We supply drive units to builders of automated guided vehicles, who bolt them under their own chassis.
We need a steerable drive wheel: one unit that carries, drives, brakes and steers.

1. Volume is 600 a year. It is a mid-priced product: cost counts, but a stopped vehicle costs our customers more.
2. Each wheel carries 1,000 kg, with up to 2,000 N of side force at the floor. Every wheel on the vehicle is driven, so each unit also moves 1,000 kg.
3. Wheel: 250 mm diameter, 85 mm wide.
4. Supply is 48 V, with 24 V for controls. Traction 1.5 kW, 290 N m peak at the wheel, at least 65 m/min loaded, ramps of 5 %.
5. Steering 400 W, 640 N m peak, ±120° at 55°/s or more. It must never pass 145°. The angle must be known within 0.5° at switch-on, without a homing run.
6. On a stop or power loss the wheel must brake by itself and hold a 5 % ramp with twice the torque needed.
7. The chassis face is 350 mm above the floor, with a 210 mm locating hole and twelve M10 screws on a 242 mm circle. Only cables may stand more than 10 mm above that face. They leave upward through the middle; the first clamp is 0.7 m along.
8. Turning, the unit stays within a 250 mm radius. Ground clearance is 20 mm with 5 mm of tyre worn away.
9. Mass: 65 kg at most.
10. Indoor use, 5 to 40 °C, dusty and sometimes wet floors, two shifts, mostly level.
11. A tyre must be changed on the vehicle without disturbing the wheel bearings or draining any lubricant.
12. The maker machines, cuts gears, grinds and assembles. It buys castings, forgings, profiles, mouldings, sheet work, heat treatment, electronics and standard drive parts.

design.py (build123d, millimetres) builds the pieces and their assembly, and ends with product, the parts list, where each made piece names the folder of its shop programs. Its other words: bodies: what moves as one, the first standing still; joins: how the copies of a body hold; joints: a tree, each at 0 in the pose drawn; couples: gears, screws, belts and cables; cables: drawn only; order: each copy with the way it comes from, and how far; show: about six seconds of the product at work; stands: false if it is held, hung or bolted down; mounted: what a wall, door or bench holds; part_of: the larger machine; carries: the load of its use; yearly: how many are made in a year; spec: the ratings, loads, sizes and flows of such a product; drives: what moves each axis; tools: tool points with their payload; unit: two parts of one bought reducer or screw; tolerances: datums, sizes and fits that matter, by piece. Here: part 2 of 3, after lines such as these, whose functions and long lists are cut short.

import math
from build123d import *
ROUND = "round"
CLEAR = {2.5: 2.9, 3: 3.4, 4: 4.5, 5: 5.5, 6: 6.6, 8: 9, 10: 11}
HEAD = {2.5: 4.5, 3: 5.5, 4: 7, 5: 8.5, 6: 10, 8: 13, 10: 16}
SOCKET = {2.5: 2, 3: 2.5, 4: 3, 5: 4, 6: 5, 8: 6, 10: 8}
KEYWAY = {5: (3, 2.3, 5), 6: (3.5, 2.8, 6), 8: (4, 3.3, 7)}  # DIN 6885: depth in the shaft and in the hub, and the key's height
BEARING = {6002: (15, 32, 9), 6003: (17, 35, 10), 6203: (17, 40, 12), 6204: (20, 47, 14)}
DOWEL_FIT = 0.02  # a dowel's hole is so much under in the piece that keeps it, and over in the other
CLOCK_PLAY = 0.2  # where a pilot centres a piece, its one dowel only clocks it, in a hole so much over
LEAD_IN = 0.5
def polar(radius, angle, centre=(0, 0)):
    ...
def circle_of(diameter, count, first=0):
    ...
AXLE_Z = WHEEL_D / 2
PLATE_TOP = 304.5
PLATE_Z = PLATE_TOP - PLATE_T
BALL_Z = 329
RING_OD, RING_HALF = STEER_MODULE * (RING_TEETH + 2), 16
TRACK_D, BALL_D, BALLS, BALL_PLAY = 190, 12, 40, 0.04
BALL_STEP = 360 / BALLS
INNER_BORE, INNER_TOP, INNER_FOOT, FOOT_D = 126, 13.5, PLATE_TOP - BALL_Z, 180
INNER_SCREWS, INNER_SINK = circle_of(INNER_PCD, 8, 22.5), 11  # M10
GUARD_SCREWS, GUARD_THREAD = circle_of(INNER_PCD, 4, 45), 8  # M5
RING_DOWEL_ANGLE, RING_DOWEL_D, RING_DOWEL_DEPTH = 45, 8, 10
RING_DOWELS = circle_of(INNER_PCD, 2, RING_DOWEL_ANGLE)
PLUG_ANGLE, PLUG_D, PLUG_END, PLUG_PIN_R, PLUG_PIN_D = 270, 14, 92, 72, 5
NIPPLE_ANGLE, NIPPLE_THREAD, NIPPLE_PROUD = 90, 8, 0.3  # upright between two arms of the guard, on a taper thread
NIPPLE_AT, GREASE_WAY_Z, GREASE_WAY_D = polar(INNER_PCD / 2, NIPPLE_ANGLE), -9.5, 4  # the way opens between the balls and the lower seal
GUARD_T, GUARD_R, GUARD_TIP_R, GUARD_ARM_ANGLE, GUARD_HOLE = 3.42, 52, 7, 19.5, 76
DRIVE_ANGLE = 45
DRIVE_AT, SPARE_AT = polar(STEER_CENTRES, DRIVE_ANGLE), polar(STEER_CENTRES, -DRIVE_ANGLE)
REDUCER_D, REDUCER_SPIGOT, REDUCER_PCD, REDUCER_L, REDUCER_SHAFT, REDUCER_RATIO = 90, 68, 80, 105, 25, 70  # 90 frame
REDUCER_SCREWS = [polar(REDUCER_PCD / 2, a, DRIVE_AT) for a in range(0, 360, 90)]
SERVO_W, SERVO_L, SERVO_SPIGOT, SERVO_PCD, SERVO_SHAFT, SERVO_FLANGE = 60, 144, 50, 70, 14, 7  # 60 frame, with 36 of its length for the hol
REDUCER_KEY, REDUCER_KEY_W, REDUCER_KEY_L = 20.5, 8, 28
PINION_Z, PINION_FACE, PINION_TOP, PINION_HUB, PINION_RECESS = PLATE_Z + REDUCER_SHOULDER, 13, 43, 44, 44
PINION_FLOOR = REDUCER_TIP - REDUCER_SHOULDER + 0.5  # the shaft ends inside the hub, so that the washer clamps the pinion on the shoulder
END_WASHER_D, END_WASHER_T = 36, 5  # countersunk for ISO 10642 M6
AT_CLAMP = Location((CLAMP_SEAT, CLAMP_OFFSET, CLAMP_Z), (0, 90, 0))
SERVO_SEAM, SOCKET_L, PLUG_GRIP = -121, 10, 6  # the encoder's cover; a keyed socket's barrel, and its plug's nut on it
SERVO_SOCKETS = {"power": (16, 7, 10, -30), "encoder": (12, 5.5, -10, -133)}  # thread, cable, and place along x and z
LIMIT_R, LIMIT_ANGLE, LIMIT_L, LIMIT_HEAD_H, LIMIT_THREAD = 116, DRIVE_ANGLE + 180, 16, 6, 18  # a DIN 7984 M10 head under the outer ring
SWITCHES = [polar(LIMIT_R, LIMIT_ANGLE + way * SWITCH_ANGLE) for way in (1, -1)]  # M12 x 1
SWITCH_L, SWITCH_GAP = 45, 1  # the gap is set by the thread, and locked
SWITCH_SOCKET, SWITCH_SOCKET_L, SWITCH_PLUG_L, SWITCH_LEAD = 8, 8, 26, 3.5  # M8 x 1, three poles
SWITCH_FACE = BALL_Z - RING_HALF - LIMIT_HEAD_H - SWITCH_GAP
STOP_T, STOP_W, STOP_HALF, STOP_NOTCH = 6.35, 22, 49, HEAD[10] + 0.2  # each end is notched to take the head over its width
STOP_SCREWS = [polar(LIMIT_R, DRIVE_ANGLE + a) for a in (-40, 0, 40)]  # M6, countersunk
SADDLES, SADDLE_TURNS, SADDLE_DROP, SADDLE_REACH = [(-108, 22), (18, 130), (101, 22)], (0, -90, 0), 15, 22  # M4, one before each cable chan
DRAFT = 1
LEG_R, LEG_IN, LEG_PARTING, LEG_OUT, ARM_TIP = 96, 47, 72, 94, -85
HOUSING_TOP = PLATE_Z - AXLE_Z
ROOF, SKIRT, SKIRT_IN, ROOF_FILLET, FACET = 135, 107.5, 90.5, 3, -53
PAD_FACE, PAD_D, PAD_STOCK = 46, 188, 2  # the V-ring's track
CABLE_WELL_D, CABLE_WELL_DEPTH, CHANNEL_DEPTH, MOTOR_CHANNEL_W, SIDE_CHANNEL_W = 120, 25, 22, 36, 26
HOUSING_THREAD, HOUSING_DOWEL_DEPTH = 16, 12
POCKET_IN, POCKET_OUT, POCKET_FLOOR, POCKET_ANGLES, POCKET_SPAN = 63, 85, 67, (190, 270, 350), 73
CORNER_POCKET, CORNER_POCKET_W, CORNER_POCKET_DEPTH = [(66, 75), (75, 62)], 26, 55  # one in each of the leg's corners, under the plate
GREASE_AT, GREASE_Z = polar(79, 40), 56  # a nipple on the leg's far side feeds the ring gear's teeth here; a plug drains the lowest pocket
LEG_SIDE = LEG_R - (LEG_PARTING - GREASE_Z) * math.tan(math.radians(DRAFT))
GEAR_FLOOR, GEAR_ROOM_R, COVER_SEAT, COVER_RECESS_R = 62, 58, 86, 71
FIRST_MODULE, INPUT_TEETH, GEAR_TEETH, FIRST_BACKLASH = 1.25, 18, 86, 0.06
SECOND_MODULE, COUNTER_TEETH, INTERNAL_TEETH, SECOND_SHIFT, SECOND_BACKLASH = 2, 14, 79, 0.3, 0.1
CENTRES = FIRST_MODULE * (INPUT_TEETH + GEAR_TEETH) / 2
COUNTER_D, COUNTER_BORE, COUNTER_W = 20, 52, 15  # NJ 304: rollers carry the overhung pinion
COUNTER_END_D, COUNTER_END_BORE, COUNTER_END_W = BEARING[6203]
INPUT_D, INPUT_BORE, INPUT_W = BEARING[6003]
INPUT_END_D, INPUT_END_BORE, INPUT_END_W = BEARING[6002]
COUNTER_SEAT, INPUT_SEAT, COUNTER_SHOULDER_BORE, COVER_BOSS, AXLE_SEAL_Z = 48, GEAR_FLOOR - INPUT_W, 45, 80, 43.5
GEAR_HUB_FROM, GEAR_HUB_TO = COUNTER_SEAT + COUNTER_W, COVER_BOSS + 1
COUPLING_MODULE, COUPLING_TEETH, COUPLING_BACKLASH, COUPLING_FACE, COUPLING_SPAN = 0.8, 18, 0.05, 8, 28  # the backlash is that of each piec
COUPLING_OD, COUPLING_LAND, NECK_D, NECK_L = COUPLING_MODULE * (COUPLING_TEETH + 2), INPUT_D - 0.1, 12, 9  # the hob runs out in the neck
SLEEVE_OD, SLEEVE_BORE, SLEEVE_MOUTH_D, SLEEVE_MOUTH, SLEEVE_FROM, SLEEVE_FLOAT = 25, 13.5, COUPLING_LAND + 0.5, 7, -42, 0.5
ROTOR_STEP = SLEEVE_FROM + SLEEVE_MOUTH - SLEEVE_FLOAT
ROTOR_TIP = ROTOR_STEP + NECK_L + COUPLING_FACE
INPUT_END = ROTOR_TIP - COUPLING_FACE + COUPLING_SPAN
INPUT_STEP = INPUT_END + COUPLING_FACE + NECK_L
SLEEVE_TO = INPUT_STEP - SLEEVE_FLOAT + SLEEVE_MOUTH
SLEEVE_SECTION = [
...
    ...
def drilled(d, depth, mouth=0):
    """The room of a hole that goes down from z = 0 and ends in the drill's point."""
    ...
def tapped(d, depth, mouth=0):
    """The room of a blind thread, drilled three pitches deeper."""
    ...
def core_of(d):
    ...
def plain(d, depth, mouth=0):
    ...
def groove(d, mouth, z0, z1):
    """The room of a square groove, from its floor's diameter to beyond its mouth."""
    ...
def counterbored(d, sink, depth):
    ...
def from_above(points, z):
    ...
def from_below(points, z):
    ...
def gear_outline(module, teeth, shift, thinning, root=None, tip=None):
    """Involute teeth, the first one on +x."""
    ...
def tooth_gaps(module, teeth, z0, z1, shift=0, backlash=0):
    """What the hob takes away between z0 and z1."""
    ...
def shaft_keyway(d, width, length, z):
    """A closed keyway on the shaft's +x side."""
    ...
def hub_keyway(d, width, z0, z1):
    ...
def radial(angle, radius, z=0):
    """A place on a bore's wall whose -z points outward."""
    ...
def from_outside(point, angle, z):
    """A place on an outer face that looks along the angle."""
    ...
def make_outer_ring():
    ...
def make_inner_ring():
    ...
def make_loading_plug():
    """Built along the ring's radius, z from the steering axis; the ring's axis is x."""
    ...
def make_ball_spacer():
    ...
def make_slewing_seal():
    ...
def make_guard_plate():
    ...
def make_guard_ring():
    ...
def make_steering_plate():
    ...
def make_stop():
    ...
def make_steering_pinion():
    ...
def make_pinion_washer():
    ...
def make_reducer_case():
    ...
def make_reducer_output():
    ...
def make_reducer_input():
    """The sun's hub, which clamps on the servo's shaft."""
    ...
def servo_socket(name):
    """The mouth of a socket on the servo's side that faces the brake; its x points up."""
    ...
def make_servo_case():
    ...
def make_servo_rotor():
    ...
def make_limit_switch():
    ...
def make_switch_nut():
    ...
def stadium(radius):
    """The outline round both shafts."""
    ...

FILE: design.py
def leg_outline(radius, z):
    with BuildSketch(Plane.XY.offset(z)) as sketch:
        with BuildLine():
            Polyline((radius, 0), (radius, HOUSING_TOP + 10), (-radius, HOUSING_TOP + 10), (-radius, 0))
            ThreePointArc((-radius, 0), (0, -radius), (radius, 0))
        make_face()
    return sketch.sketch


def wheel_room():
    """What the arm leaves free for the wheel."""
    with BuildPart() as room:
        for z in (LEG_IN, ARM_TIP - 1):
            rise = (LEG_IN - z) * math.tan(math.radians(DRAFT))
            out = rise * math.tan(math.radians(22.5))
            side = [(2 * LEG_R, -2 * LEG_R), (2 * LEG_R, SKIRT + rise), (SKIRT_IN + out, SKIRT + rise), (SKIRT_IN + out - ROOF + SKIRT, ROOF + rise)]
            with BuildSketch(Plane.XY.offset(z)):
                Polygon(*side, *[(-x, y) for x, y in side[::-1]], align=None)
        loft(ruled=True)
        fillet([e for e in room.faces().sort_by(Axis.Z)[-1].edges() if e.center().Y > SKIRT - 1], ROOF_FILLET)
    return room.part


def leg_pocket():
    """One of three that lighten the leg behind the ring gear and hold its grease."""
    with BuildPart() as pocket:
        with BuildSketch(Plane.XY.offset(PAD_FACE - 4)):
            half = (POCKET_OUT - POCKET_IN) / 2
            arc = POCKET_SPAN - 2 * math.degrees(half / (POCKET_IN + half))
            SlotArc(Edge.make_circle(POCKET_IN + half, start_angle=-arc / 2, end_angle=arc / 2), 2 * half)
        extrude(amount=POCKET_FLOOR - PAD_FACE + 4, taper=2 * DRAFT)
        fillet(pocket.faces().sort_by(Axis.Z)[-1].edges(), 3)
    return pocket.part


def gear_room():
    with BuildPart() as room:
        with BuildSketch(Plane.XY.offset(GEAR_FLOOR)):
            add(stadium(GEAR_ROOM_R))
        extrude(amount=LEG_OUT - GEAR_FLOOR, taper=-1.5 * DRAFT)
        fillet(room.faces().sort_by(Axis.Z)[0].edges(), 3)
    return room.part


def housing_casting():
    """The housing's outside as the sand leaves it, with its top still to be cut."""
    slope = math.tan(math.radians(DRAFT))
    with BuildPart() as casting:
        extrude(leg_outline(LEG_R, LEG_PARTING), LEG_OUT - LEG_PARTING, taper=45)
        extrude(leg_outline(LEG_R, LEG_PARTING), ARM_TIP - LEG_PARTING, taper=DRAFT)
        add(wheel_room(), mode=Mode.SUBTRACT)
        for way in (1, -1):
            corner = way * (LEG_R - (LEG_PARTING - FACET) * slope)
            split(bisect_by=Plane((corner, 0, FACET), z_dir=(way, 0, -1)), keep=Keep.BOTTOM)
        with BuildSketch(Plane.XY.offset(LEG_IN)):
            Circle(PAD_D / 2 + LEG_IN - PAD_FACE)
        extrude(amount=PAD_FACE - PAD_STOCK - LEG_IN, taper=45)
        with Locations(*[Rot(0, 0, a) for a in POCKET_ANGLES]):
            add(leg_pocket(), mode=Mode.SUBTRACT)
    return casting.part


HOUSING_TOP_PLANE = Plane((0, HOUSING_TOP, 0), (0, 0, 1), (0, 1, 0))  # its x and y are the product's
AT_GEAR_NIPPLE, AT_DRAIN = from_outside((LEG_SIDE, GREASE_AT[1]), 0, GREASE_Z), from_outside((0, -LEG_SIDE), 270, GREASE_Z)


def corner_pocket(way):
    a, b = [Vector(x, way * y) for x, y in CORNER_POCKET]
    with BuildSketch() as sketch:
        SlotCenterPoint((a + b) / 2, b, CORNER_POCKET_W)
    return sketch.sketch


def make_housing():
    with BuildPart() as housing:
        add(housing_casting())
        add(gear_room(), mode=Mode.SUBTRACT)
        split(bisect_by=HOUSING_TOP_PLANE, keep=Keep.BOTTOM)
        with BuildSketch(Plane.XY.offset(PAD_FACE - PAD_STOCK)):
            Circle(PAD_D / 2 + 1)
        extrude(amount=PAD_STOCK, mode=Mode.SUBTRACT)
        with BuildSketch(Plane.XY.offset(COVER_SEAT)):
            add(stadium(COVER_RECESS_R))
        extrude(amount=LEG_OUT - COVER_SEAT, mode=Mode.SUBTRACT)
        add(turned([(0, PAD_FACE), (AXLE_D + 1, PAD_FACE), (AXLE_D, PAD_FACE + 0.5), (AXLE_D, GEAR_FLOOR), (0, GEAR_FLOOR)]), mode=Mode.SUBTRACT)
        with Locations((0, CENTRES)):
            add(turned([(0, PAD_FACE), (COUNTER_SHOULDER_BORE, PAD_FACE), (COUNTER_SHOULDER_BORE, COUNTER_SEAT), (COUNTER_BORE, COUNTER_SEAT),
                        (COUNTER_BORE, GEAR_FLOOR - 0.5), (COUNTER_BORE + 1, GEAR_FLOOR), (0, GEAR_FLOOR)]), mode=Mode.SUBTRACT)
        with Locations(*from_above(AXLE_SCREWS, GEAR_FLOOR)):
            add(plain(8, GEAR_FLOOR - PAD_FACE), mode=Mode.SUBTRACT)
        with Locations(*from_above(COVER_SCREWS, COVER_SEAT)):
            add(tapped(5, COVER_THREAD), mode=Mode.SUBTRACT)
        with Locations(*from_above(COVER_DOWELS, COVER_SEAT)):
            add(drilled(COVER_DOWEL_D - DOWEL_FIT, COVER_DOWEL_DEPTH + 1), mode=Mode.SUBTRACT)
        with BuildSketch(HOUSING_TOP_PLANE):
            Circle(CABLE_WELL_D / 2)
        extrude(amount=-CABLE_WELL_DEPTH, mode=Mode.SUBTRACT)
        with BuildSketch(HOUSING_TOP_PLANE):
            Rectangle(LEG_R + 2, MOTOR_CHANNEL_W, align=(Align.MAX, Align.CENTER))
            Rectangle(LEG_R + 2, SIDE_CHANNEL_W, align=(Align.MIN, Align.CENTER))
            Rectangle(SIDE_CHANNEL_W, LEG_R + 2, align=(Align.CENTER, Align.MIN))
        extrude(amount=-CHANNEL_DEPTH, mode=Mode.SUBTRACT)
        with BuildSketch(HOUSING_TOP_PLANE):
            add([corner_pocket(way) for way in (1, -1)])
        extrude(amount=-CORNER_POCKET_DEPTH, mode=Mode.SUBTRACT)
        with Locations(AT_GEAR_NIPPLE * Pos(0, 0, 1)):
            add(plain(6, NIPPLE_THREAD + 1), mode=Mode.SUBTRACT)
            add(drilled(core_of(6), LEG_SIDE - GREASE_AT[0] + 3), mode=Mode.SUBTRACT)
        with Locations(*from_below([GREASE_AT], PAD_FACE)):
            add(drilled(GREASE_WAY_D, GREASE_Z - PAD_FACE), mode=Mode.SUBTRACT)
        with Locations(AT_DRAIN * Pos(0, 0, 1)):
            add(plain(10, LEG_R - POCKET_OUT + 4), mode=Mode.SUBTRACT)
        with Locations(HOUSING_TOP_PLANE):
            with Locations(*INNER_SCREWS):
                add(tapped(10, HOUSING_THREAD), mode=Mode.SUBTRACT)
            with Locations(*RING_DOWELS):
                add(drilled(RING_DOWEL_D - DOWEL_FIT, HOUSING_DOWEL_DEPTH + 1), mode=Mode.SUBTRACT)
    return housing.part


def cover_boss():
    lean = math.degrees(math.asin((BRAKE_BOSS_R - COVER_BOSS_R) / CENTRES))
    with BuildSketch() as sketch:
        with BuildLine():
            low, high = [[polar(radius, a, centre) for a in (lean, tip, 180 - lean)] for radius, centre, tip in ((BRAKE_BOSS_R, (0, 0), 270), (COVER_BOSS_R, (0, CENTRES), 90))]
            ThreePointArc(*low)
            ThreePointArc(*high)
            Line(low[0], high[0])
            Line(low[2], high[2])
        make_face()
    return sketch.sketch


def make_gear_cover():
    with BuildPart() as cover:
        with BuildSketch(Plane.XY.offset(COVER_IN)):
            add(stadium(COVER_R))
        extrude(amount=COVER_FACE - COVER_IN)
        with BuildSketch(Plane.XY.offset(COVER_BOSS)):
            add(cover_boss())
        extrude(amount=COVER_IN - COVER_BOSS, dir=(0, 0, 1))
        add(turned([(0, COVER_BOSS), (INPUT_END_BORE + 1, COVER_BOSS), (INPUT_END_BORE, COVER_BOSS + 0.5), (INPUT_END_BORE, COVER_SHOULDER),
                    (COVER_SEAL_D + 1, COVER_SHOULDER), (COVER_SEAL_D, COVER_SHOULDER + 0.5), (COVER_SEAL_D, COVER_FACE), (0, COVER_FACE)]), mode=Mode.SUBTRACT)
        with Locations((0, CENTRES)):
            add(turned([(0, COVER_BOSS), (COUNTER_END_BORE + 1, COVER_BOSS), (COUNTER_END_BORE, COVER_BOSS + 0.5), (COUNTER_END_BORE, COUNTER_FLOOR),
                        (COUNTER_RELIEF_D, COUNTER_FLOOR), (COUNTER_RELIEF_D, COUNTER_FLOOR + COUNTER_RELIEF), (0, COUNTER_FLOOR + COUNTER_RELIEF)]), mode=Mode.SUBTRACT)
        with Locations(*from_above(COVER_SCREWS, COVER_FACE)):
            add(counterbored(5, COVER_SINK, COVER_FACE - COVER_IN), mode=Mode.SUBTRACT)
        with Locations(*from_above(BRAKE_SCREWS, COVER_FACE)):
            add(tapped(5, BRAKE_THREAD), mode=Mode.SUBTRACT)
        for d, points in [(COVER_DOWEL_D + DOWEL_FIT, COVER_DOWELS), (10, [FILL_AT])]:
            with Locations(*from_above(points, COVER_FACE)):
                add(plain(d, COVER_FACE - COVER_BOSS), mode=Mode.SUBTRACT)
    return cover.part


def make_gasket():
    with BuildPart() as gasket:
        with BuildSketch():
            add(stadium(COVER_R))
            add(stadium(GEAR_ROOM_R + 1), mode=Mode.SUBTRACT)
            with Locations(*COVER_SCREWS, *COVER_DOWELS):
                Circle(CLEAR[5] / 2, mode=Mode.SUBTRACT)
        extrude(amount=GASKET_T)
    return gasket.part


# Traction gears


def make_input_shaft():
    with BuildPart() as shaft:
        revolve(half_section(INPUT_SHAFT_SECTION), Axis.Z)
        add(tooth_gaps(FIRST_MODULE, INPUT_TEETH, GEAR_FLOOR + 1, COVER_BOSS - 1, backlash=FIRST_BACKLASH), mode=Mode.SUBTRACT)
        add(groove(CLIP_GROOVE, INPUT_D, CLIP_Z, CLIP_Z + CLIP_SLOT), mode=Mode.SUBTRACT)
        add(groove(NECK_D, INPUT_D, INPUT_STEP - NECK_L, INPUT_STEP), mode=Mode.SUBTRACT)
        add(tooth_gaps(COUPLING_MODULE, COUPLING_TEETH, INPUT_END, INPUT_END + COUPLING_FACE, backlash=COUPLING_BACKLASH), mode=Mode.SUBTRACT)
        add(shaft_keyway(BRAKE_SHAFT, 5, BRAKE_KEY_L, BRAKE_KEY), mode=Mode.SUBTRACT)
    return shaft.part


def make_countershaft():
    with BuildPart() as shaft:
        revolve(half_section(COUNTERSHAFT_SECTION), Axis.Z)
        add(tooth_gaps(SECOND_MODULE, COUNTER_TEETH, COUNTER_START, COUNTER_END, SECOND_SHIFT, SECOND_BACKLASH), mode=Mode.SUBTRACT)
        add(shaft_keyway(COUNTER_D, 6, COUNTER_KEY_L, COUNTER_KEY), mode=Mode.SUBTRACT)
    return shaft.part


def make_first_gear():
    with BuildPart() as gear:
        revolve(half_section(GEAR_SECTION), Axis.Z)
        with Locations(*from_above(GEAR_HOLES, GEAR_TO)):
            add(plain(GEAR_HOLE_D, GEAR_TO - GEAR_FROM), mode=Mode.SUBTRACT)
        add(hub_keyway(COUNTER_D, 6, GEAR_HUB_FROM, GEAR_HUB_TO), mode=Mode.SUBTRACT)
        add(tooth_gaps(FIRST_MODULE, GEAR_TEETH, GEAR_FROM, GEAR_TO, backlash=FIRST_BACKLASH), mode=Mode.SUBTRACT)
    return gear.part


def sleeve_teeth():
    """The broach's outline, with a gap of the sleeve on +x."""
    return gear_outline(COUPLING_MODULE, COUPLING_TEETH, 0, -COUPLING_BACKLASH, SLEEVE_BORE / 2 - 0.2, COUPLING_MODULE * (COUPLING_TEETH / 2 + 1.25))


def make_coupling_sleeve():
    with BuildPart() as sleeve:
        revolve(half_section(SLEEVE_SECTION), Axis.Z)
        for z in O_RINGS:
            add(groove(O_RING_GROOVE_D, SLEEVE_BORE, z - O_RING_GROOVE_W / 2, z + O_RING_GROOVE_W / 2), mode=Mode.SUBTRACT)
        with BuildSketch(Plane.XY.offset(SLEEVE_FROM)):
            add(sleeve_teeth())
        extrude(amount=SLEEVE_TO - SLEEVE_FROM, mode=Mode.SUBTRACT)
    return sleeve.part


def internal_teeth():
    """The broach's outline, with a gap of the ring on +x."""
    root = SECOND_MODULE * (INTERNAL_TEETH / 2 + 1.25 + SECOND_SHIFT)
    return gear_outline(SECOND_MODULE, INTERNAL_TEETH, SECOND_SHIFT, -SECOND_BACKLASH, RING_GEAR_TIPS / 2 - 0.2, root)


def make_ring_gear():
    with BuildPart() as ring:
        revolve(half_section(RING_GEAR_SECTION), Axis.Z)
        with Locations(*from_below(RING_GEAR_SCREWS, HUB_GEAR_FACE)):
            add(tapped(6, RING_GEAR_THREAD), mode=Mode.SUBTRACT)
        with Locations(*from_below([WHEEL_DOWEL], HUB_GEAR_FACE)):
            add(drilled(WHEEL_DOWEL_D + CLOCK_PLAY, WHEEL_DOWEL_DEPTH + 1, LEAD_IN), mode=Mode.SUBTRACT)
        with BuildSketch(Plane.XY.offset(HUB_GEAR_FACE)):
            add(internal_teeth())
        extrude(amount=RING_GEAR_TO - HUB_GEAR_FACE, mode=Mode.SUBTRACT)
    return ring.part


# Axle and wheel


def make_axle():
    with BuildPart() as axle:
        revolve(half_section(AXLE_SECTION), Axis.Z)
        with Locations(*from_below(AXLE_SCREWS, AXLE_FLANGE)):
            add(counterbored(8, AXLE_SINK, PAD_FACE - AXLE_FLANGE), mode=Mode.SUBTRACT)
        with Locations(*from_below(ADAPTER_SCREWS, AXLE_END)):
            add(tapped(5, ADAPTER_THREAD), mode=Mode.SUBTRACT)
        with Locations(*from_below([ADAPTER_DOWEL], AXLE_END)):
            add(drilled(ADAPTER_DOWEL_D - DOWEL_FIT, ADAPTER_DOWEL_DEPTH + 1), mode=Mode.SUBTRACT)
    return axle.part


def make_inner_spacer():
    with BuildPart() as spacer:
        revolve(half_section(INNER_SPACER_SECTION), Axis.Z)
    return spacer.part


def make_hub():
    with BuildPart() as hub:
        revolve(half_section(HUB_SECTION), Axis.Z)
        with Locations(*from_below(RING_GEAR_SCREWS, HUB_RIM_FACE)):
            add(counterbored(6, RING_GEAR_SINK, HUB_GEAR_FACE - HUB_RIM_FACE), mode=Mode.SUBTRACT)
        for d, points in [(8, RIM_SCREWS), (WHEEL_DOWEL_D - DOWEL_FIT, [WHEEL_DOWEL])]:
            with Locations(*from_below(points, HUB_RIM_FACE)):
                add(plain(d, HUB_GEAR_FACE - HUB_RIM_FACE), mode=Mode.SUBTRACT)
    return hub.part


def make_rim():
    with BuildPart() as rim:
        revolve(half_section(RIM_SECTION), Axis.Z)
        for d, points, mouth in [(CLEAR[8], RIM_SCREWS, 0), (WHEEL_DOWEL_D + CLOCK_PLAY, [WHEEL_DOWEL], LEAD_IN)]:
            with Locations(*from_above(points, HUB_RIM_FACE)):
                add(plain(d, HUB_RIM_FACE - RIM_FLANGE, mouth), mode=Mode.SUBTRACT)
    return rim.part

def make_tyre():
    with BuildPart() as tyre:
        revolve(half_section(TYRE_SECTION), Axis.Z)
    return tyre.part


def make_v_ring():
    """As fitted, stretched onto its seat."""
    seat = V_RING_SEAT
    return turned([(seat, RING_GEAR_STEP), (seat + 13, RING_GEAR_STEP), (seat + 13, RING_GEAR_STEP + 3.4), (seat + 4, RING_GEAR_STEP + 3.4),
                   (seat + 13, PAD_FACE - 0.8), (seat + 13, PAD_FACE), (seat + 11.5, PAD_FACE), (seat, RING_GEAR_STEP + 4.6)])


def make_adapter():
    with BuildPart() as adapter:
        revolve(half_section(ADAPTER_SECTION), Axis.Z)
        with Locations(*from_below(ADAPTER_SCREWS, ADAPTER_RECESS)):
            add(counterbored(5, ADAPTER_SINK, AXLE_END - 0.5 - ADAPTER_RECESS), mode=Mode.SUBTRACT)
        with Locations(*from_below([ADAPTER_DOWEL], ADAPTER_RECESS)):
            add(plain(ADAPTER_DOWEL_D + CLOCK_PLAY, AXLE_END - 0.5 - ADAPTER_RECESS), mode=Mode.SUBTRACT)
        with Locations(*from_below(MOTOR_SCREWS, MOTOR_FACE)):
            add(plain(8, ADAPTER_BACK - MOTOR_FACE), mode=Mode.SUBTRACT)
    return adapter.part


# Traction motor


def motor_outline():
    with BuildSketch() as sketch:
        Rectangle(MOTOR_W, MOTOR_LOBE)
        Rectangle(MOTOR_LOBE, MOTOR_W)
        Circle(MOTOR_ROUND / 2)
        fillet([v for v in sketch.vertices() if math.hypot(v.X, v.Y) > MOTOR_ROUND / 2 + 1], MOTOR_EDGE_R)
        fillet([v for v in sketch.vertices() if math.hypot(v.X, v.Y) < MOTOR_ROUND / 2 + 1], MOTOR_NOTCH_R)
    return sketch.sketch


def motor_profile():
    """The extrusion: sunk side panels, and fine ribs beside them and in the corner notches."""
    with BuildSketch() as sketch:
        add(motor_outline())
        for width, depth in PANEL_STEPS:
            with Locations((MOTOR_W / 2, 0), (-MOTOR_W / 2, 0)):
                Rectangle(2 * depth, width, mode=Mode.SUBTRACT)
        for k in range(RIBS):
            inset = 2.6 + k * RIB_PITCH
            with GridLocations(MOTOR_W, MOTOR_LOBE - 2 * inset, 2, 2):
                Rectangle(2 * RIB_DEPTH, RIB_W, mode=Mode.SUBTRACT)
            with GridLocations(MOTOR_LOBE, MOTOR_W - 2 * inset, 2, 2):
                Rectangle(2 * RIB_DEPTH, RIB_W, mode=Mode.SUBTRACT)
            with GridLocations(MOTOR_W - 2 * inset, MOTOR_LOBE, 2, 2):
                Rectangle(RIB_W, 2 * RIB_DEPTH, mode=Mode.SUBTRACT)
        Circle(MOTOR_CORE / 2, mode=Mode.SUBTRACT)
        with Locations(*TIE_SCREWS):
            Circle(CLEAR[6] / 2, mode=Mode.SUBTRACT)
    return sketch.sketch


def on_top(x, y, z):
    """A place on an upward face of a piece that lies on the wheel's axis."""
    return Location(Plane((x, y, z), (1, 0, 0), (0, 1, 0)))


def make_motor_housing():
    with BuildPart() as housing:
        with BuildSketch(Plane.XY.offset(MOTOR_BACK)):
            add(motor_profile())
        extrude(amount=MOTOR_FRONT - MOTOR_BACK)
        revolve(half_section(MOTOR_BORE_SECTION), Axis.Z, mode=Mode.SUBTRACT)
        with Locations(*[on_top(x, MOTOR_W / 2, GLAND_Z) for x in GLANDS]):
            add(plain(14, 20), mode=Mode.SUBTRACT)
        with Locations(from_outside((0, -MOTOR_W / 2), 270, STATOR_PIN_Z)):
            add(plain(STATOR_PIN_D - DOWEL_FIT, STATOR_PIN_L), mode=Mode.SUBTRACT)
    return housing.part


def make_front_shield():
    with BuildPart() as shield:
        revolve(half_section(FRONT_SHIELD_SECTION), Axis.Z)
        Box(MOTOR_FLANGE_W, MOTOR_FLANGE_W, -4 * MOTOR_FRONT, mode=Mode.INTERSECT)
        for d, points in [(CLEAR[8], MOTOR_SCREWS), (6, TIE_SCREWS)]:
            with Locations(*from_above(points, MOTOR_FACE)):
                add(plain(d, MOTOR_FLANGE_T), mode=Mode.SUBTRACT)
    return shield.part


def make_back_shield():
    with BuildPart() as shield:
        revolve(half_section(BACK_SHIELD_SECTION), Axis.Z)
        with BuildSketch(Plane.XY.offset(CAP_END)):
            add(motor_outline())
        extrude(amount=-CAP_END, mode=Mode.INTERSECT)
        fillet(shield.faces().filter_by(Axis.Z).filter_by_position(Axis.Z, MOTOR_TAIL - 0.1, MOTOR_TAIL + 0.1).sort_by(SortBy.AREA)[-1].outer_wire().edges(), BACK_EDGE_R)
        for d, points in [(CLEAR[6], TIE_SCREWS), (3, CAP_SCREWS + BOND_SCREWS)]:
            with Locations(*from_below(points, MOTOR_TAIL)):
                add(plain(d, 8), mode=Mode.SUBTRACT)
        with Locations(*from_below(BOARD_SCREWS, CAP_PILOT)):
            add(tapped(3, BOARD_THREAD), mode=Mode.SUBTRACT)
        with Locations(*from_below([polar(SENSOR_WAY_R, SENSOR_ANGLE)], CAP_PILOT)):
            add(plain(SENSOR_WAY_D, BACK_SEAT - CAP_PILOT), mode=Mode.SUBTRACT)
    return shield.part


def make_encoder_cap():
    with BuildPart() as cap:
        revolve(half_section(CAP_SECTION), Axis.Z)
        split(bisect_by=Plane((0, CAP_FLAT, 0), z_dir=(0, 1, 0)), keep=Keep.BOTTOM)
        with Locations(*from_below(CAP_SCREWS, CAP_END)):
            add(counterbored(3, CAP_SINK, MOTOR_TAIL - CAP_END), mode=Mode.SUBTRACT)
        with Locations(on_top(0, CAP_FLAT, BLOCK_Z)):
            add(plain(BLOCK_WAY, 10), mode=Mode.SUBTRACT)
            with Locations(*BLOCK_SCREWS):
                add(plain(2.5, 10), mode=Mode.SUBTRACT)
    return cap.part


def make_gland_block():
    with BuildPart() as block:
        with BuildSketch():
            RectangleRounded(BLOCK_W, BLOCK_L, BLOCK_EDGE_R)
            Circle(BLOCK_WAY / 2, mode=Mode.SUBTRACT)
            with Locations(*BLOCK_SCREWS):
                Circle(CLEAR[2.5] / 2, mode=Mode.SUBTRACT)
        extrude(amount=BLOCK_H)
        with Locations((0, 0, BLOCK_H)):
            add(plain(12, BLOCK_THREAD), mode=Mode.SUBTRACT)
    return block.part


def make_rotor_shaft():
    with BuildPart() as shaft:
        revolve(half_section(ROTOR_SHAFT_SECTION), Axis.Z)
        add(groove(NECK_D, INPUT_D, ROTOR_STEP, ROTOR_STEP + NECK_L), mode=Mode.SUBTRACT)
        add(tooth_gaps(COUPLING_MODULE, COUPLING_TEETH, ROTOR_TIP - COUPLING_FACE, ROTOR_TIP, backlash=COUPLING_BACKLASH), mode=Mode.SUBTRACT)
    return shaft.part


def make_magnet_holder():
    with BuildPart() as holder:
        revolve(half_section(HOLDER_SECTION), Axis.Z)
    return holder.part


def make_stator():
    with BuildPart() as stack:
        with BuildSketch(Plane.XY.offset(STATOR_FROM)):
            Circle(STATOR_OD / 2)
            Circle(STATOR_BORE / 2, mode=Mode.SUBTRACT)
            with PolarLocations(STATOR_BORE / 2, 12):
                Rectangle(4, 2.5, mode=Mode.SUBTRACT)
        extrude(amount=STATOR_TO - STATOR_FROM)
        chamfer([e for e in stack.edges().filter_by(GeomType.CIRCLE) if e.radius > STATOR_BORE / 2 + 1], 0.5)
        with Locations((0, -STATOR_OD / 2, STATOR_PIN_Z)):
            Box(STATOR_PIN_D + 0.05, 2 * STATOR_KEYWAY, STATOR_TO - STATOR_FROM, mode=Mode.SUBTRACT)
    return stack.part


def make_windings():
    with BuildPart() as windings:
        for z0, z1 in ((STATOR_FROM, STATOR_FROM - WINDING), (STATOR_TO, STATOR_TO + WINDING)):
            revolve(half_section([(STATOR_BORE + 5, z0), (STATOR_OD - 9, z0), (STATOR_OD - 9, z1, 3), (STATOR_BORE + 5, z1, 3)]), Axis.Z)
            with Locations((0, 0, z1)):
                with PolarLocations((STATOR_BORE + STATOR_OD) / 4, 12):
                    Box(24, 1.5, 1.5 * WINDING, mode=Mode.SUBTRACT)
        with Locations(*[(x, TERMINAL_Y - 3, GLAND_Z - 4) for x in GLANDS]):
            Box(8, 6, STATOR_FROM - GLAND_Z + 4, align=(Align.CENTER, Align.CENTER, Align.MIN))  # the phases' crimped ends
        with Locations((*polar(SENSOR_R, SENSOR_ANGLE), STATOR_FROM - WINDING)):
            Box(4, 10, 4, rotation=(0, 0, SENSOR_ANGLE))  # the PT1000, laced to the end turns
    return windings.part


def make_rotor():
    with BuildPart() as rotor:
        with BuildSketch(Plane.XY.offset(STATOR_FROM)):
            Circle(ROTOR_OD / 2)
            Circle(ROTOR_BORE / 2, mode=Mode.SUBTRACT)
            with PolarLocations(ROTOR_OD / 2, ROTOR_POLES):
                Rectangle(6, 2, mode=Mode.SUBTRACT)
            with PolarLocations(20.5, 5):
                Circle(5, mode=Mode.SUBTRACT)
        extrude(amount=STATOR_TO - STATOR_FROM)
        chamfer([e for e in rotor.edges().filter_by(GeomType.CIRCLE) if abs(e.radius - ROTOR_BORE / 2) < 0.01], 0.5)
    return rotor.part


def make_encoder_board():
    with BuildPart() as board:
        with BuildSketch():
            Circle(BOARD_D / 2)
            with Locations(*[(x, -y) for x, y in BOARD_SCREWS]):
                Circle(BOARD_HOLE / 2, mode=Mode.SUBTRACT)
        extrude(amount=BOARD_T)
    return board.part


# Brake, as bought; it stands released, with its armature drawn to the coil


def make_brake_body():
    with BuildPart() as body:
        revolve(half_section([(BRAKE_HUB + 2, 0), (BRAKE_D, 0), (BRAKE_D, BRAKE_FLANGE), (BRAKE_HUB + 2, BRAKE_FLANGE)]), Axis.Z)
        revolve(half_section([(BRAKE_HUB + 2, BRAKE_COIL), (BRAKE_D, BRAKE_COIL), (BRAKE_D, BRAKE_L, 1), (BRAKE_RECESS, BRAKE_L),
                              (BRAKE_RECESS, BRAKE_L - 2), (BRAKE_RECESS + 1.2, BRAKE_L - 2), (BRAKE_RECESS + 1.2, BRAKE_L - 4), (BRAKE_HUB + 2, BRAKE_L - 4)]), Axis.Z)
        with Locations(*from_above(BRAKE_SCREWS, BRAKE_COIL + 1)):
            add(plain(8, BRAKE_COIL))  # spacer sleeves
        with BuildSketch(Plane.XY.offset(BRAKE_SCREW_SEAT)):
            with PolarLocations(BRAKE_D / 2, 3, 60):
                SlotOverall(23, 11)
        extrude(amount=BRAKE_L, mode=Mode.SUBTRACT)
        with BuildSketch(Plane.XY.offset(BRAKE_COIL + 3)):
            with PolarLocations(BRAKE_D / 2, 3, BRAKE_NOTCH_ANGLE):
                Rectangle(2 * BRAKE_NOTCH_DEPTH, BRAKE_NOTCH_W)
        extrude(amount=BRAKE_L, mode=Mode.SUBTRACT)
        with Locations(*from_above(BRAKE_SCREWS, BRAKE_L)):
            add(plain(5.3, BRAKE_L), mode=Mode.SUBTRACT)
    return body.part


def make_brake_armature():
    with BuildPart() as plate:
        with BuildSketch(Plane.XY.offset(BRAKE_COIL - BRAKE_ARMATURE)):
            Circle(BRAKE_D / 2 - 0.4)
            Circle(BRAKE_HUB / 2 + 1, mode=Mode.SUBTRACT)
            with Locations(*BRAKE_SCREWS):
                Circle(4.1, mode=Mode.SUBTRACT)
        extrude(amount=BRAKE_ARMATURE)
    return plate.part


def make_brake_disc():
    low, lining = BRAKE_FLANGE, BRAKE_FLANGE + BRAKE_GAP / 2
    with BuildPart() as disc:
        revolve(half_section([(BRAKE_SHAFT, low), (BRAKE_HUB, low), (BRAKE_HUB, lining), (BRAKE_LINING, lining), (BRAKE_LINING, lining + BRAKE_DISC), (BRAKE_HUB, lining + BRAKE_DISC),
                              (BRAKE_HUB, low + BRAKE_HUB_L), (BRAKE_SHAFT, low + BRAKE_HUB_L)]), Axis.Z)
        add(hub_keyway(BRAKE_SHAFT, 5, low, low + BRAKE_HUB_L), mode=Mode.SUBTRACT)
    return disc.part


def make_brake_band():
    return turned([(BRAKE_D, 2), (BRAKE_D + 1.6, 2), (BRAKE_D + 1.6, 4), (BRAKE_D + 5.6, 9, 5, ROUND), (BRAKE_D + 1.6, 14), (BRAKE_D + 3.2, 15), (BRAKE_D + 3.2, 16.5),
                   (BRAKE_D + 1.6, 17), (BRAKE_D + 3.2, 17.5), (BRAKE_D + 3.2, 19.5), (BRAKE_D, 19.5)])


def make_brake_cap():
    top = BRAKE_L + BRAKE_CAP_H
    return turned([(0, top), (BRAKE_CAP_D, top, 2, ROUND), (BRAKE_CAP_D, BRAKE_L), (BRAKE_RECESS, BRAKE_L), (BRAKE_RECESS, BRAKE_L - 2.1),
                   (BRAKE_RECESS + 0.8, BRAKE_L - 2.1), (BRAKE_RECESS - 1, BRAKE_L - 3.8), (BRAKE_RECESS - 3, BRAKE_L - 3.8), (BRAKE_RECESS - 3, top - 2), (0, top - 2)])


# Standard parts


def make_cap_screw(d, length):
    with BuildPart() as screw:
        revolve(half_section([(0, -length), (d, -length, min(0.12 * d, 0.6)), (d, 0), (HEAD[d], 0), (HEAD[d], d, 0.1 * d), (0, d)]), Axis.Z)
        with BuildSketch(Plane.XY.offset(d)):
            RegularPolygon(SOCKET[d] / 2, 6, major_radius=False)
        extrude(amount=-0.55 * d, mode=Mode.SUBTRACT)
    return screw.part


def make_limit_screw():
    with BuildPart() as screw:
        revolve(half_section([(0, -LIMIT_L), (10, -LIMIT_L, 0.6), (10, 0), (HEAD[10], 0), (HEAD[10], LIMIT_HEAD_H, 0.5), (0, LIMIT_HEAD_H)]), Axis.Z)
        with BuildSketch(Plane.XY.offset(LIMIT_HEAD_H)):
            RegularPolygon(3.5, 6, major_radius=False)
        extrude(amount=-4.5, mode=Mode.SUBTRACT)
    return screw.part


def make_button_screw(d, length):
    across, high, socket = {3: (5.7, 1.65, 2), 4: (7.6, 2.2, 2.5), 5: (9.5, 2.75, 3)}[d]
    with BuildPart() as screw:
        with BuildSketch(Plane.XZ):
            with BuildLine():
                Polyline((0.22 * across, high), (0, high), (0, -length), (0.38 * d, -length), (d / 2, 0.12 * d - length), (d / 2, 0), (across / 2, 0), (across / 2, 0.15 * high))
                RadiusArc((across / 2, 0.15 * high), (0.22 * across, high), -0.55 * across)
            make_face()
        revolve(axis=Axis.Z)
        with BuildSketch(Plane.XY.offset(high)):
            RegularPolygon(socket / 2, 6, major_radius=False)
        extrude(amount=-0.6 * high, mode=Mode.SUBTRACT)
    return screw.part


def make_countersunk_screw(d, length):
    with BuildPart() as screw:
        revolve(half_section([(0, -length), (d, -length, 0.6), (d, -0.62 * d), (2.24 * d, 0), (0, 0)]), Axis.Z)
        with BuildSketch():
            RegularPolygon(2, 6, major_radius=False)
        extrude(amount=-2.6, mode=Mode.SUBTRACT)
    return screw.part


def make_dowel(d, length):
    return turned([(0, 0), (d, 0, 0.1 * d), (d, length, 0.1 * d), (0, length)])


def make_washer(bore, outer, thickness):
    return turned([(bore, 0), (outer, 0), (outer, thickness), (bore, thickness)])


def make_key(width, length):
    with BuildPart() as key:
        with BuildSketch():
            SlotOverall(length, width)
        extrude(amount=KEYWAY[width][2])
        chamfer(key.faces().sort_by(Axis.Z)[0].edges() + key.faces().sort_by(Axis.Z)[-1].edges(), 0.3)
    return key.part


def make_magnet():
    return turned([(0, 0), (MAGNET_D, 0, 0.15), (MAGNET_D, MAGNET_H, 0.15), (0, MAGNET_H)])


def make_ball():
    with BuildPart() as ball:
        Sphere(BALL_D / 2)
    return ball.part


def make_bearing_inner(number):
    bore, outer, width = BEARING[number]
    land = bore + 0.32 * (outer - bore)
    with BuildPart() as ring:
        revolve(half_section([(bore, 0, 0.3), (land, 0), (land, width / 2 - 1), (land + 2, width / 2), (land, width / 2 + 1), (land, width), (bore, width, 0.3)]), Axis.Z)
    return ring.part


def make_bearing_outer(number):
    bore, outer, width = BEARING[number]
    land, lip = bore + 0.32 * (outer - bore) + 0.6, outer - 0.25 * (outer - bore)
    with BuildPart() as ring:
        revolve(half_section([(land, 0.3), (lip, 0.3), (lip, 0), (outer, 0, 0.3), (outer, width, 0.3), (lip, width), (lip, width - 0.3), (land, width - 0.3),
                              (land, width / 2 + 0.8), (land + 1.6, width / 2), (land, width / 2 - 0.8)]), Axis.Z)
    return ring.part


def cup_track(z):
    return CUP_BORE + 2 * z * math.tan(math.radians(CUP_ANGLE))


def make_bearing_cup():
    """Its back lies on z = 0."""
    return turned([(CUP_BORE, 0), (CUP_D, 0, 1), (CUP_D, CUP_W, 0.3), (cup_track(CUP_W), CUP_W)])


def make_bearing_cone():
    """The inner ring, with rollers and cage as one band"""
    low, high, small_rib, large_rib = 1.5, WHEEL_BEARING_W - 3.5, AXLE_D + 8, AXLE_D + 16
    return turned([(AXLE_D, 0, 0.3), (small_rib, 0), (small_rib, low + 1), (cup_track(low) - 0.06, low), (cup_track(high) - 0.06, high),
                   (large_rib, high + 1), (large_rib, WHEEL_BEARING_W), (AXLE_D, WHEEL_BEARING_W, 1)])


ROLLER_TRACK, ROLLER_D, ROLLER_L, ROLLERS = 27.5, 9, 10, 10  # NJ 304


def make_roller_bearing_inner():
    """Its one flange lies toward +z."""
    flange, rib = (COUNTER_W + ROLLER_L) / 2 + 0.03, ROLLER_TRACK + 3.7
    return turned([(COUNTER_D, 0, 0.6), (ROLLER_TRACK - 0.06, 0, 0.6), (ROLLER_TRACK - 0.06, flange), (rib, flange), (rib, COUNTER_W), (COUNTER_D, COUNTER_W, 0.6)])


def make_roller_bearing_outer():
    rib, pitch = ROLLER_TRACK + 2 * ROLLER_D - 3, ROLLER_TRACK + ROLLER_D
    with BuildPart() as ring:
        revolve(half_section([(rib, 0), (COUNTER_BORE, 0, 1), (COUNTER_BORE, COUNTER_W, 1), (rib, COUNTER_W)]), Axis.Z)
        with Locations(*from_above(circle_of(pitch, ROLLERS), COUNTER_W / 2)):
            Cylinder(ROLLER_D / 2, ROLLER_L)
        revolve(half_section([(pitch - 2, 1), (pitch + 2, 1), (pitch + 2, COUNTER_W - 1), (pitch - 2, COUNTER_W - 1)]), Axis.Z)  # the cage
    return ring.part


def make_o_ring():
    with BuildPart() as ring:
        Torus((O_RING_BORE + O_RING_CORD) / 2, O_RING_CORD / 2)
    return ring.part


def make_shaft_seal(d, outer, width):
    """Its open side, with the garter spring, faces the grease at +z."""
    r, room = d / 2, (outer - d) / 2
    ring = [(0.93, 0), (1, 0.1), (1, 0.9), (0.93, 1), (0.76, 1), (0.72, 0.95), (0.72, 0.28)]
    lip = [(0.3, 0.28), (0.25, 0.42), (0.3, 0.56), (0.3, 0.76), (0.36, 0.8), (0.36, 0.88), (0.3, 0.95), (0.23, 0.95), (0, 0.72), (0.205, 0.28), (0.22, 0)]
    with BuildPart() as seal:
        with BuildSketch(Plane.XZ):
            with BuildLine():
                Polyline(*[(r + a * room, b * width) for a, b in ring], *[(r + a * width, b * width) for a, b in lip], close=True)
            make_face()
            with Locations((r + 0.34 * width, 0.66 * width)):
                Circle(0.07 * width)
        revolve(axis=Axis.Z)
    return seal.part


def make_shaft_circlip():
    inner = CLIP_GROOVE / 2
    with BuildPart() as ring:
        with BuildSketch():
            with Locations((0, 0.4)):
                Circle(inner + 1.7)
            Rectangle(10, inner + 3.5, align=(Align.CENTER, Align.MAX))
            Circle(inner + 3.5, mode=Mode.INTERSECT)
            Circle(inner, mode=Mode.SUBTRACT)
            Rectangle(3.3, 2 * inner, align=(Align.CENTER, Align.MAX), mode=Mode.SUBTRACT)
            with Locations((-3.35, -7.8), (3.35, -7.8)):
                Circle(0.85, mode=Mode.SUBTRACT)
        extrude(amount=1)
    return ring.part


def make_wave_washer():
    wave = (WAVE_H - 0.5) / 2
    rims = [Edge.make_spline([(*polar(d / 2, a), wave + wave * math.cos(math.radians(3 * a))) for a in range(0, 360, 10)], periodic=True) for d in (33.2, 39.6)]
    with BuildPart() as washer:
        extrude(Face.make_surface_from_curves(*rims), amount=0.5, dir=(0, 0, 1))
    return washer.part


def make_gland(thread, flats, high, cable):
    with BuildPart() as gland:
        for z0, z1 in ((0, 0.24 * high), (0.36 * high, 0.7 * high)):
            with BuildSketch(Plane.XY.offset(z0)):
                RegularPolygon(flats / 2, 6, major_radius=False)
            extrude(amount=z1 - z0)
        revolve(half_section([(0, -6), (thread, -6, 0.7), (thread, 0), (0.85 * flats, 0), (0.85 * flats, 0.5 * high), (0.97 * flats, 0.5 * high),
                              (0.97 * flats, high, 0.17 * flats, ROUND), (0, high)]), Axis.Z)
        Cylinder(cable / 2, 2 * high, mode=Mode.SUBTRACT)
    return gland.part


def make_switch_plug():
    """Straight; the socket's mouth is at z = 0."""
    d = SWITCH_SOCKET
    return turned([(d, -PLUG_GRIP), (d + 2, -PLUG_GRIP, 0.3), (d + 2, 3, 0.3), (d + 1, 3), (d + 1, SWITCH_PLUG_L - 10), (SWITCH_LEAD + 2, SWITCH_PLUG_L),
                   (SWITCH_LEAD, SWITCH_PLUG_L), (SWITCH_LEAD, SWITCH_PLUG_L - 4), (0, SWITCH_PLUG_L - 4), (0, 0), (d, 0)])


def elbow_outlet(d):
    return Location((2 * d, 0, d), (0, 90, 0))


def make_servo_plug(name):
    """Angled; the socket's mouth is at z = 0, and the cable leaves along x."""
    d, lead = SERVO_SOCKETS[name][:2]
    top = 1.5 * d + 1
    with BuildPart() as plug:
        revolve(half_section([(d, -PLUG_GRIP), (d + 4, -PLUG_GRIP, 0.5), (d + 4, 3, 0.5), (d + 1, 3), (d + 1, top, 2, ROUND), (0, top), (0, 0), (d, 0)]), Axis.Z)
        with Locations(elbow_outlet(d)):
            add(turned([(0, -2 * d), (d, -2 * d), (d, -0.7 * d), (lead + 2, 0), (lead, 0), (lead, -4), (0, -4)]))
    return plug.part


def make_grease_nipple():
    with BuildPart() as nipple:
        revolve(half_section([(2.5, -5.5), (6, -5.5, 0.6), (6, 3), (4.9, 4.4), (4.9, 5.8), (6.5, 6.8), (6.5, 7.9), (3.2, 10.5), (0, 10.5), (0, 3), (2.5, 3)]), Axis.Z)
        with BuildSketch():
            RegularPolygon(3.5, 6, major_radius=False, rotation=30)
            Circle(1.25, mode=Mode.SUBTRACT)
        extrude(amount=3)
    return nipple.part


def make_fill_plug():
    with BuildPart() as plug:
        revolve(half_section([(0, -8), (10, -8, 0.6), (10, 0, 0.6), (0, 0)]), Axis.Z)
        with BuildSketch():
            RegularPolygon(2.5, 6, major_radius=False)
        extrude(amount=-4, mode=Mode.SUBTRACT)
    return plug.part


def make_tie_saddle():
    """A screwed saddle with its tie round a bundle that runs along x."""
    # Each tie is pulled tight on its own bundle; all are drawn with one loop
    with BuildPart() as saddle:
        with BuildSketch():
            with Locations((0, -SADDLE_REACH / 2)):
                SlotCenterToCenter(SADDLE_REACH, 10, rotation=90)
            Circle(CLEAR[4] / 2, mode=Mode.SUBTRACT)
        extrude(amount=-2.5)
        with BuildSketch(Plane.YZ):
            with Locations((-SADDLE_REACH, -SADDLE_DROP)):
                Circle(SADDLE_DROP - 1.5)
                Circle(SADDLE_DROP - 2.7, mode=Mode.SUBTRACT)
        extrude(amount=2.4, both=True)
    return saddle.part


def make_cable_tie():
    with BuildPart() as tie:
        with BuildSketch():
            Circle(6.6)
            with Locations((0, -7.5)):
                RectangleRounded(6.4, 4.6, 1)
            Circle(5.4, mode=Mode.SUBTRACT)
        extrude(amount=2.4, both=True)
    return tie.part


def make_cable_sleeve():
    return turned([(17.6, 0), (19, 0), (19, 20), (17.6, 20)])


# Places

ON_AXLE = Location(Plane((0, 0, AXLE_Z), (0, 1, 0), (1, 0, 0)))
ON_COUNTER = ON_AXLE * Pos(0, CENTRES)
FLIP = Rot(180, 0, 0)
AT_BALLS, UNDER_DRIVE = Pos(0, 0, BALL_Z), Pos(*DRIVE_AT, PLATE_Z)
ON_SERVO = UNDER_DRIVE * Pos(0, 0, -REDUCER_L)
ON_BRAKE = ON_AXLE * Pos(0, 0, COVER_FACE)
ON_BLOCK = ON_AXLE * on_top(0, CAP_FLAT, BLOCK_Z)
TIE_AT, IN_SLEEVE = (123, -56, 159), Location((-20, -10, 349), (0, 18, 0))
# Teeth in mesh: each turn sets a tooth opposite a gap
PINION_TURN, COUNTER_TURN, INPUT_TURN = Rot(0, 0, DRIVE_ANGLE + 180), Rot(0, 0, 90), Rot(0, 0, 90 + 180 / INPUT_TEETH)
WHEEL_PLACE = ON_AXLE * Rot(0, 0, 90)
WHEEL_BEARINGS = [ON_AXLE * Pos(0, 0, INNER_BEARING), ON_AXLE * Pos(0, 0, SPACER_FROM) * FLIP]
SWITCH_END = SWITCH_FACE - SWITCH_L
BALL_ANGLES = [PLUG_ANGLE + 180 + way * k * BALL_STEP for k in range(BALLS // 2) for way in ((1, -1) if k else (1,))] + [PLUG_ANGLE]
SPACER_R = TRACK_D / 2 * math.cos(math.radians(BALL_STEP / 2))
SPACER_ANGLES = [PLUG_ANGLE + 180 + way * (k + 0.5) * BALL_STEP for k in range(BALLS // 2) for way in (1, -1)]


def key_place(d, width, z):
    return Location(Plane((d / 2 - KEYWAY[width][0], 0, z), (0, 0, 1), (1, 0, 0)))


def at(z):
    return Pos(0, 0, z)


if __name__ == "__main__":
    ball, ball_spacer, slewing_seal = make_ball(), make_ball_spacer(), make_slewing_seal()
    inner = {number: make_bearing_inner(number) for number in BEARING}
    outer = {number: make_bearing_outer(number) for number in BEARING}
    screw = {size: make_cap_screw(*size) for size in [(10, 50), (8, 20), (8, 25), (6, 16), (6, 20), (6, 120), (5, 16), (5, 30), (3, 6), (3, 30), (2.5, 30)]}
    button = {size: make_button_screw(*size) for size in [(5, 10), (4, 10), (3, 10)]}
    stop_screw, switch, switch_nut, switch_plug, saddle = make_countersunk_screw(6, 14), make_limit_switch(), make_switch_nut(), make_switch_plug(), make_tie_saddle()
    ring_dowel, cover_dowel, cup, cone = make_dowel(RING_DOWEL_D, 30), make_dowel(COVER_DOWEL_D, 16), make_bearing_cup(), make_bearing_cone()
    nipple, fill_plug, o_ring, earth_washer, earth_lock_washer = make_grease_nipple(), make_fill_plug(), make_o_ring(), make_washer(3.2, 7, 0.5), make_washer(3.1, 5.6, 1)
    washer, lock_washer, board_spacer, phase_gland = make_washer(8.4, 16, 1.6), make_washer(8.1, 12.7, 2), make_washer(3.2, 6, BOARD_STAND), make_gland(14, 16, 18, 8)
    assembly = Compound(children=[
        AT_BALLS * make_outer_ring(),  # Outer ring-1
        AT_BALLS * make_inner_ring(),  # Inner ring-1
        *[Pos(*polar(TRACK_D / 2, a), BALL_Z) * ball for a in BALL_ANGLES],  # Ball
        *[Pos(*polar(SPACER_R, a), BALL_Z) * Rot(0, 0, a) * Rot(90, 0, 0) * ball_spacer for a in SPACER_ANGLES],  # Ball spacer
        AT_BALLS * radial(PLUG_ANGLE + 180, 0) * make_loading_plug(),  # Loading plug-1
        Pos(*polar(PLUG_PIN_R, PLUG_ANGLE), BALL_Z + INNER_TOP - 30.5) * make_dowel(PLUG_PIN_D, 30),  # Plug pin-1
        *[place * at(NIPPLE_PROUD) * nipple for place in (AT_BALLS * Pos(*NIPPLE_AT, INNER_TOP), ON_AXLE * AT_GEAR_NIPPLE)],  # Grease nipple
        *[AT_BALLS * turn * slewing_seal for turn in (Rot(), FLIP)],  # Slewing seal
        Pos(*polar(LIMIT_R, LIMIT_ANGLE), BALL_Z - RING_HALF) * FLIP * make_limit_screw(),  # Limit screw-1
        *[place * screw[10, 50] for place in from_above(INNER_SCREWS, BALL_Z + INNER_TOP - INNER_SINK)],  # Ring screw
        *[place * ring_dowel for place in from_above(RING_DOWELS, PLATE_Z - HOUSING_DOWEL_DEPTH)],  # Ring dowel
        at(BALL_Z + INNER_TOP) * make_guard_plate(),  # Guard plate-1
        at(BALL_Z + INNER_TOP + GUARD_T) * make_guard_ring(),  # Guard ring-1
        *[place * button[5, 10] for place in from_above(GUARD_SCREWS, BALL_Z + INNER_TOP + GUARD_T)],  # Guard screw
        at(PLATE_Z) * make_steering_plate(),  # Steering plate-1
        at(PLATE_TOP) * make_stop(),  # Stop-1
        *[place * stop_screw for place in from_above(STOP_SCREWS, PLATE_TOP + STOP_T)],  # Stop screw
        *[place * switch for place in from_above(SWITCHES, SWITCH_FACE)],  # Limit switch
        *[place * switch_nut for place in from_above(SWITCHES, PLATE_Z)],  # Switch nut
        *[place * switch_plug for place in from_below(SWITCHES, SWITCH_END)],  # Switch plug
        *[Pos(*point, PLATE_Z) * Rot(0, 0, turn) * saddle for point, turn in zip(SADDLES, SADDLE_TURNS)],  # Tie saddle
        *[place * button[4, 10] for place in from_below(SADDLES, PLATE_Z - 2.5)],  # Saddle screw
        UNDER_DRIVE * make_reducer_case(),  # Reducer case-1

        UNDER_DRIVE * PINION_TURN * make_reducer_output(),  # Reducer output-1
        UNDER_DRIVE * make_reducer_input(),  # Reducer input-1
        UNDER_DRIVE * AT_CLAMP * make_cap_screw(4, 12),  # Clamp screw-1
        *[place * screw[6, 20] for place in from_above(REDUCER_SCREWS, PLATE_TOP)],  # Reducer screw
        ON_SERVO * make_servo_case(),  # Steering motor-1
        ON_SERVO * make_servo_rotor(),  # Steering rotor-1
        ON_SERVO * servo_socket("power") * make_servo_plug("power"),  # Servo power plug-1
        ON_SERVO * servo_socket("encoder") * make_servo_plug("encoder"),  # Servo encoder plug-1
        *[ON_SERVO * place * screw[5, 16] for place in from_below(circle_of(SERVO_PCD, 4, 45), -SERVO_FLANGE)],  # Steering motor screw
        UNDER_DRIVE * PINION_TURN * key_place(REDUCER_SHAFT, REDUCER_KEY_W, REDUCER_KEY) * make_key(REDUCER_KEY_W, REDUCER_KEY_L),  # Pinion key-1
        Pos(*DRIVE_AT, PINION_Z) * PINION_TURN * make_steering_pinion(),  # Steering pinion-1
        Pos(*DRIVE_AT, PINION_Z + PINION_FLOOR) * make_pinion_washer(),  # Pinion washer-1
        Pos(*DRIVE_AT, PINION_Z + PINION_FLOOR + END_WASHER_T) * make_countersunk_screw(6, 20),  # Pinion screw-1
        ON_AXLE * make_housing(),  # Housing-1
        ON_AXLE * make_axle(),  # Axle-1
        *[ON_AXLE * place * screw[8, 20] for place in from_below(AXLE_SCREWS, AXLE_FLANGE + AXLE_SINK)],  # Axle screw
        ON_AXLE * at(AXLE_SEAL_Z) * make_shaft_seal(INPUT_D, AXLE_SEAL_D, 7),  # Axle seal-1
        ON_AXLE * INPUT_TURN * make_input_shaft(),  # Input shaft-1
        ON_AXLE * at(INPUT_SEAT) * inner[6003],  # Axle bearing inner-1
        ON_AXLE * at(INPUT_SEAT) * outer[6003],  # Axle bearing outer-1
        ON_AXLE * at(COVER_BOSS) * inner[6002],  # Cover bearing inner-1
        ON_AXLE * at(COVER_BOSS) * outer[6002],  # Cover bearing outer-1
        ON_COUNTER * COUNTER_TURN * make_countershaft(),  # Countershaft-1
        ON_COUNTER * COUNTER_TURN * key_place(COUNTER_D, 6, COUNTER_KEY) * make_key(6, COUNTER_KEY_L),  # Gear key-1
        ON_COUNTER * COUNTER_TURN * make_first_gear(),  # First gear-1
        ON_COUNTER * at(COUNTER_SEAT) * make_roller_bearing_inner(),  # Roller bearing inner-1
        ON_COUNTER * at(COUNTER_SEAT) * make_roller_bearing_outer(),  # Roller bearing outer-1
        ON_AXLE * at(FRONT_SEAT - FRONT_W) * inner[6204],  # Bearing 6204 inner-1
        ON_AXLE * at(FRONT_SEAT - FRONT_W) * outer[6204],  # Bearing 6204 outer-1
        *[place * inner[6203] for place in (ON_COUNTER * at(GEAR_HUB_TO), ON_AXLE * at(BACK_SEAT - BACK_W))],  # Bearing 6203 inner
        *[place * outer[6203] for place in (ON_COUNTER * at(GEAR_HUB_TO), ON_AXLE * at(BACK_SEAT - BACK_W))],  # Bearing 6203 outer
        ON_AXLE * at(COVER_SEAT) * make_gasket(),  # Gasket-1
        ON_AXLE * make_gear_cover(),  # Gear cover-1
        ON_BRAKE * FLIP * make_shaft_seal(INPUT_END_D, COVER_SEAL_D, 7),  # Cover seal-1
        *[ON_AXLE * place * cover_dowel for place in from_above(COVER_DOWELS, COVER_SEAT - COVER_DOWEL_DEPTH)],  # Cover dowel
        *[ON_AXLE * place * screw[5, 16] for place in from_above(COVER_SCREWS, COVER_FACE - COVER_SINK)],  # Cover screw
        ON_BRAKE * Pos(*FILL_AT) * fill_plug,  # Fill plug-1
        ON_AXLE * AT_DRAIN * at(-0.5) * fill_plug,  # Drain plug-1
        ON_BRAKE * make_brake_body(),  # Brake body-1
        ON_BRAKE * make_brake_armature(),  # Brake armature-1
        ON_BRAKE * INPUT_TURN * make_brake_disc(),  # Brake disc-1
        ON_BRAKE * make_brake_band(),  # Brake band-1
        ON_BRAKE * make_brake_cap(),  # Brake cap-1
        *[ON_BRAKE * place * screw[5, 30] for place in from_above(BRAKE_SCREWS, BRAKE_SCREW_SEAT)],  # Brake screw
        ON_AXLE * at(CLIP_Z) * make_shaft_circlip(),  # Brake circlip-1
        ON_AXLE * INPUT_TURN * key_place(BRAKE_SHAFT, 5, BRAKE_KEY) * make_key(5, BRAKE_KEY_L),  # Shaft key-1
        WHEEL_PLACE * make_hub(),  # Hub-1
        WHEEL_PLACE * make_ring_gear(),  # Ring gear-1
        WHEEL_PLACE * make_rim(),  # Rim-1
        WHEEL_PLACE * make_tyre(),  # Tyre-1
        WHEEL_PLACE * make_v_ring(),  # V-ring-1
        WHEEL_PLACE * Pos(*WHEEL_DOWEL, RIM_FLANGE) * make_dowel(WHEEL_DOWEL_D, 30),  # Wheel dowel-1
        *[WHEEL_PLACE * place * screw[6, 16] for place in from_below(RING_GEAR_SCREWS, HUB_RIM_FACE + RING_GEAR_SINK)],  # Ring gear screw
        *[WHEEL_PLACE * place * screw[8, 20] for place in from_below(RIM_SCREWS, RIM_FLANGE)],  # Rim screw
        *[place * cone for place in WHEEL_BEARINGS],  # Wheel bearing inner
        *[place * cup for place in WHEEL_BEARINGS],  # Wheel bearing outer
        ON_AXLE * make_inner_spacer(),  # Inner spacer-1
        ON_AXLE * at(HUB_SEAL_Z) * make_shaft_seal(ADAPTER_COLLAR, CUP_D, 8),  # Hub seal-1
        ON_AXLE * make_adapter(),  # Motor adapter-1
        ON_AXLE * Pos(*ADAPTER_DOWEL, AXLE_END + ADAPTER_DOWEL_DEPTH - 12) * make_dowel(ADAPTER_DOWEL_D, 12),  # Adapter dowel-1
        *[ON_AXLE * place * screw[5, 16] for place in from_below(ADAPTER_SCREWS, ADAPTER_RECESS + ADAPTER_SINK)],  # Adapter screw
        ON_AXLE * INPUT_TURN * make_coupling_sleeve(),  # Coupling sleeve-1
        *[ON_AXLE * at(z) * o_ring for z in O_RINGS],  # Coupling O-ring
        ON_AXLE * make_front_shield(),  # Front shield-1
        ON_AXLE * make_motor_housing(),  # Motor housing-1
        ON_AXLE * make_back_shield(),  # Back shield-1
        ON_AXLE * make_stator(),  # Stator-1
        ON_AXLE * on_top(0, -MOTOR_W / 2, STATOR_PIN_Z) * make_dowel(STATOR_PIN_D, STATOR_PIN_L),  # Stator pin-1
        ON_AXLE * make_windings(),  # Windings-1
        ON_AXLE * make_rotor(),  # Rotor-1
        ON_AXLE * INPUT_TURN * make_rotor_shaft(),  # Rotor shaft-1
        ON_AXLE * at(WAVE_SEAT) * make_wave_washer(),  # Wave washer-1
        ON_AXLE * make_magnet_holder(),  # Magnet holder-1
        ON_AXLE * at(MAGNET_Z) * make_magnet(),  # Encoder magnet-1
        *[ON_AXLE * place * screw[6, 120] for place in from_below(TIE_SCREWS, MOTOR_TAIL)],  # Tie screw
        *[ON_AXLE * place * earth_washer for place in from_below(BOND_SCREWS, MOTOR_TAIL)],  # Earth washer
        *[ON_AXLE * place * earth_lock_washer for place in from_below(BOND_SCREWS, MOTOR_TAIL - 0.5)],  # Earth lock washer
        *[ON_AXLE * place * screw[3, 6] for place in from_below(BOND_SCREWS, MOTOR_TAIL - 1.5)],  # Earth screw
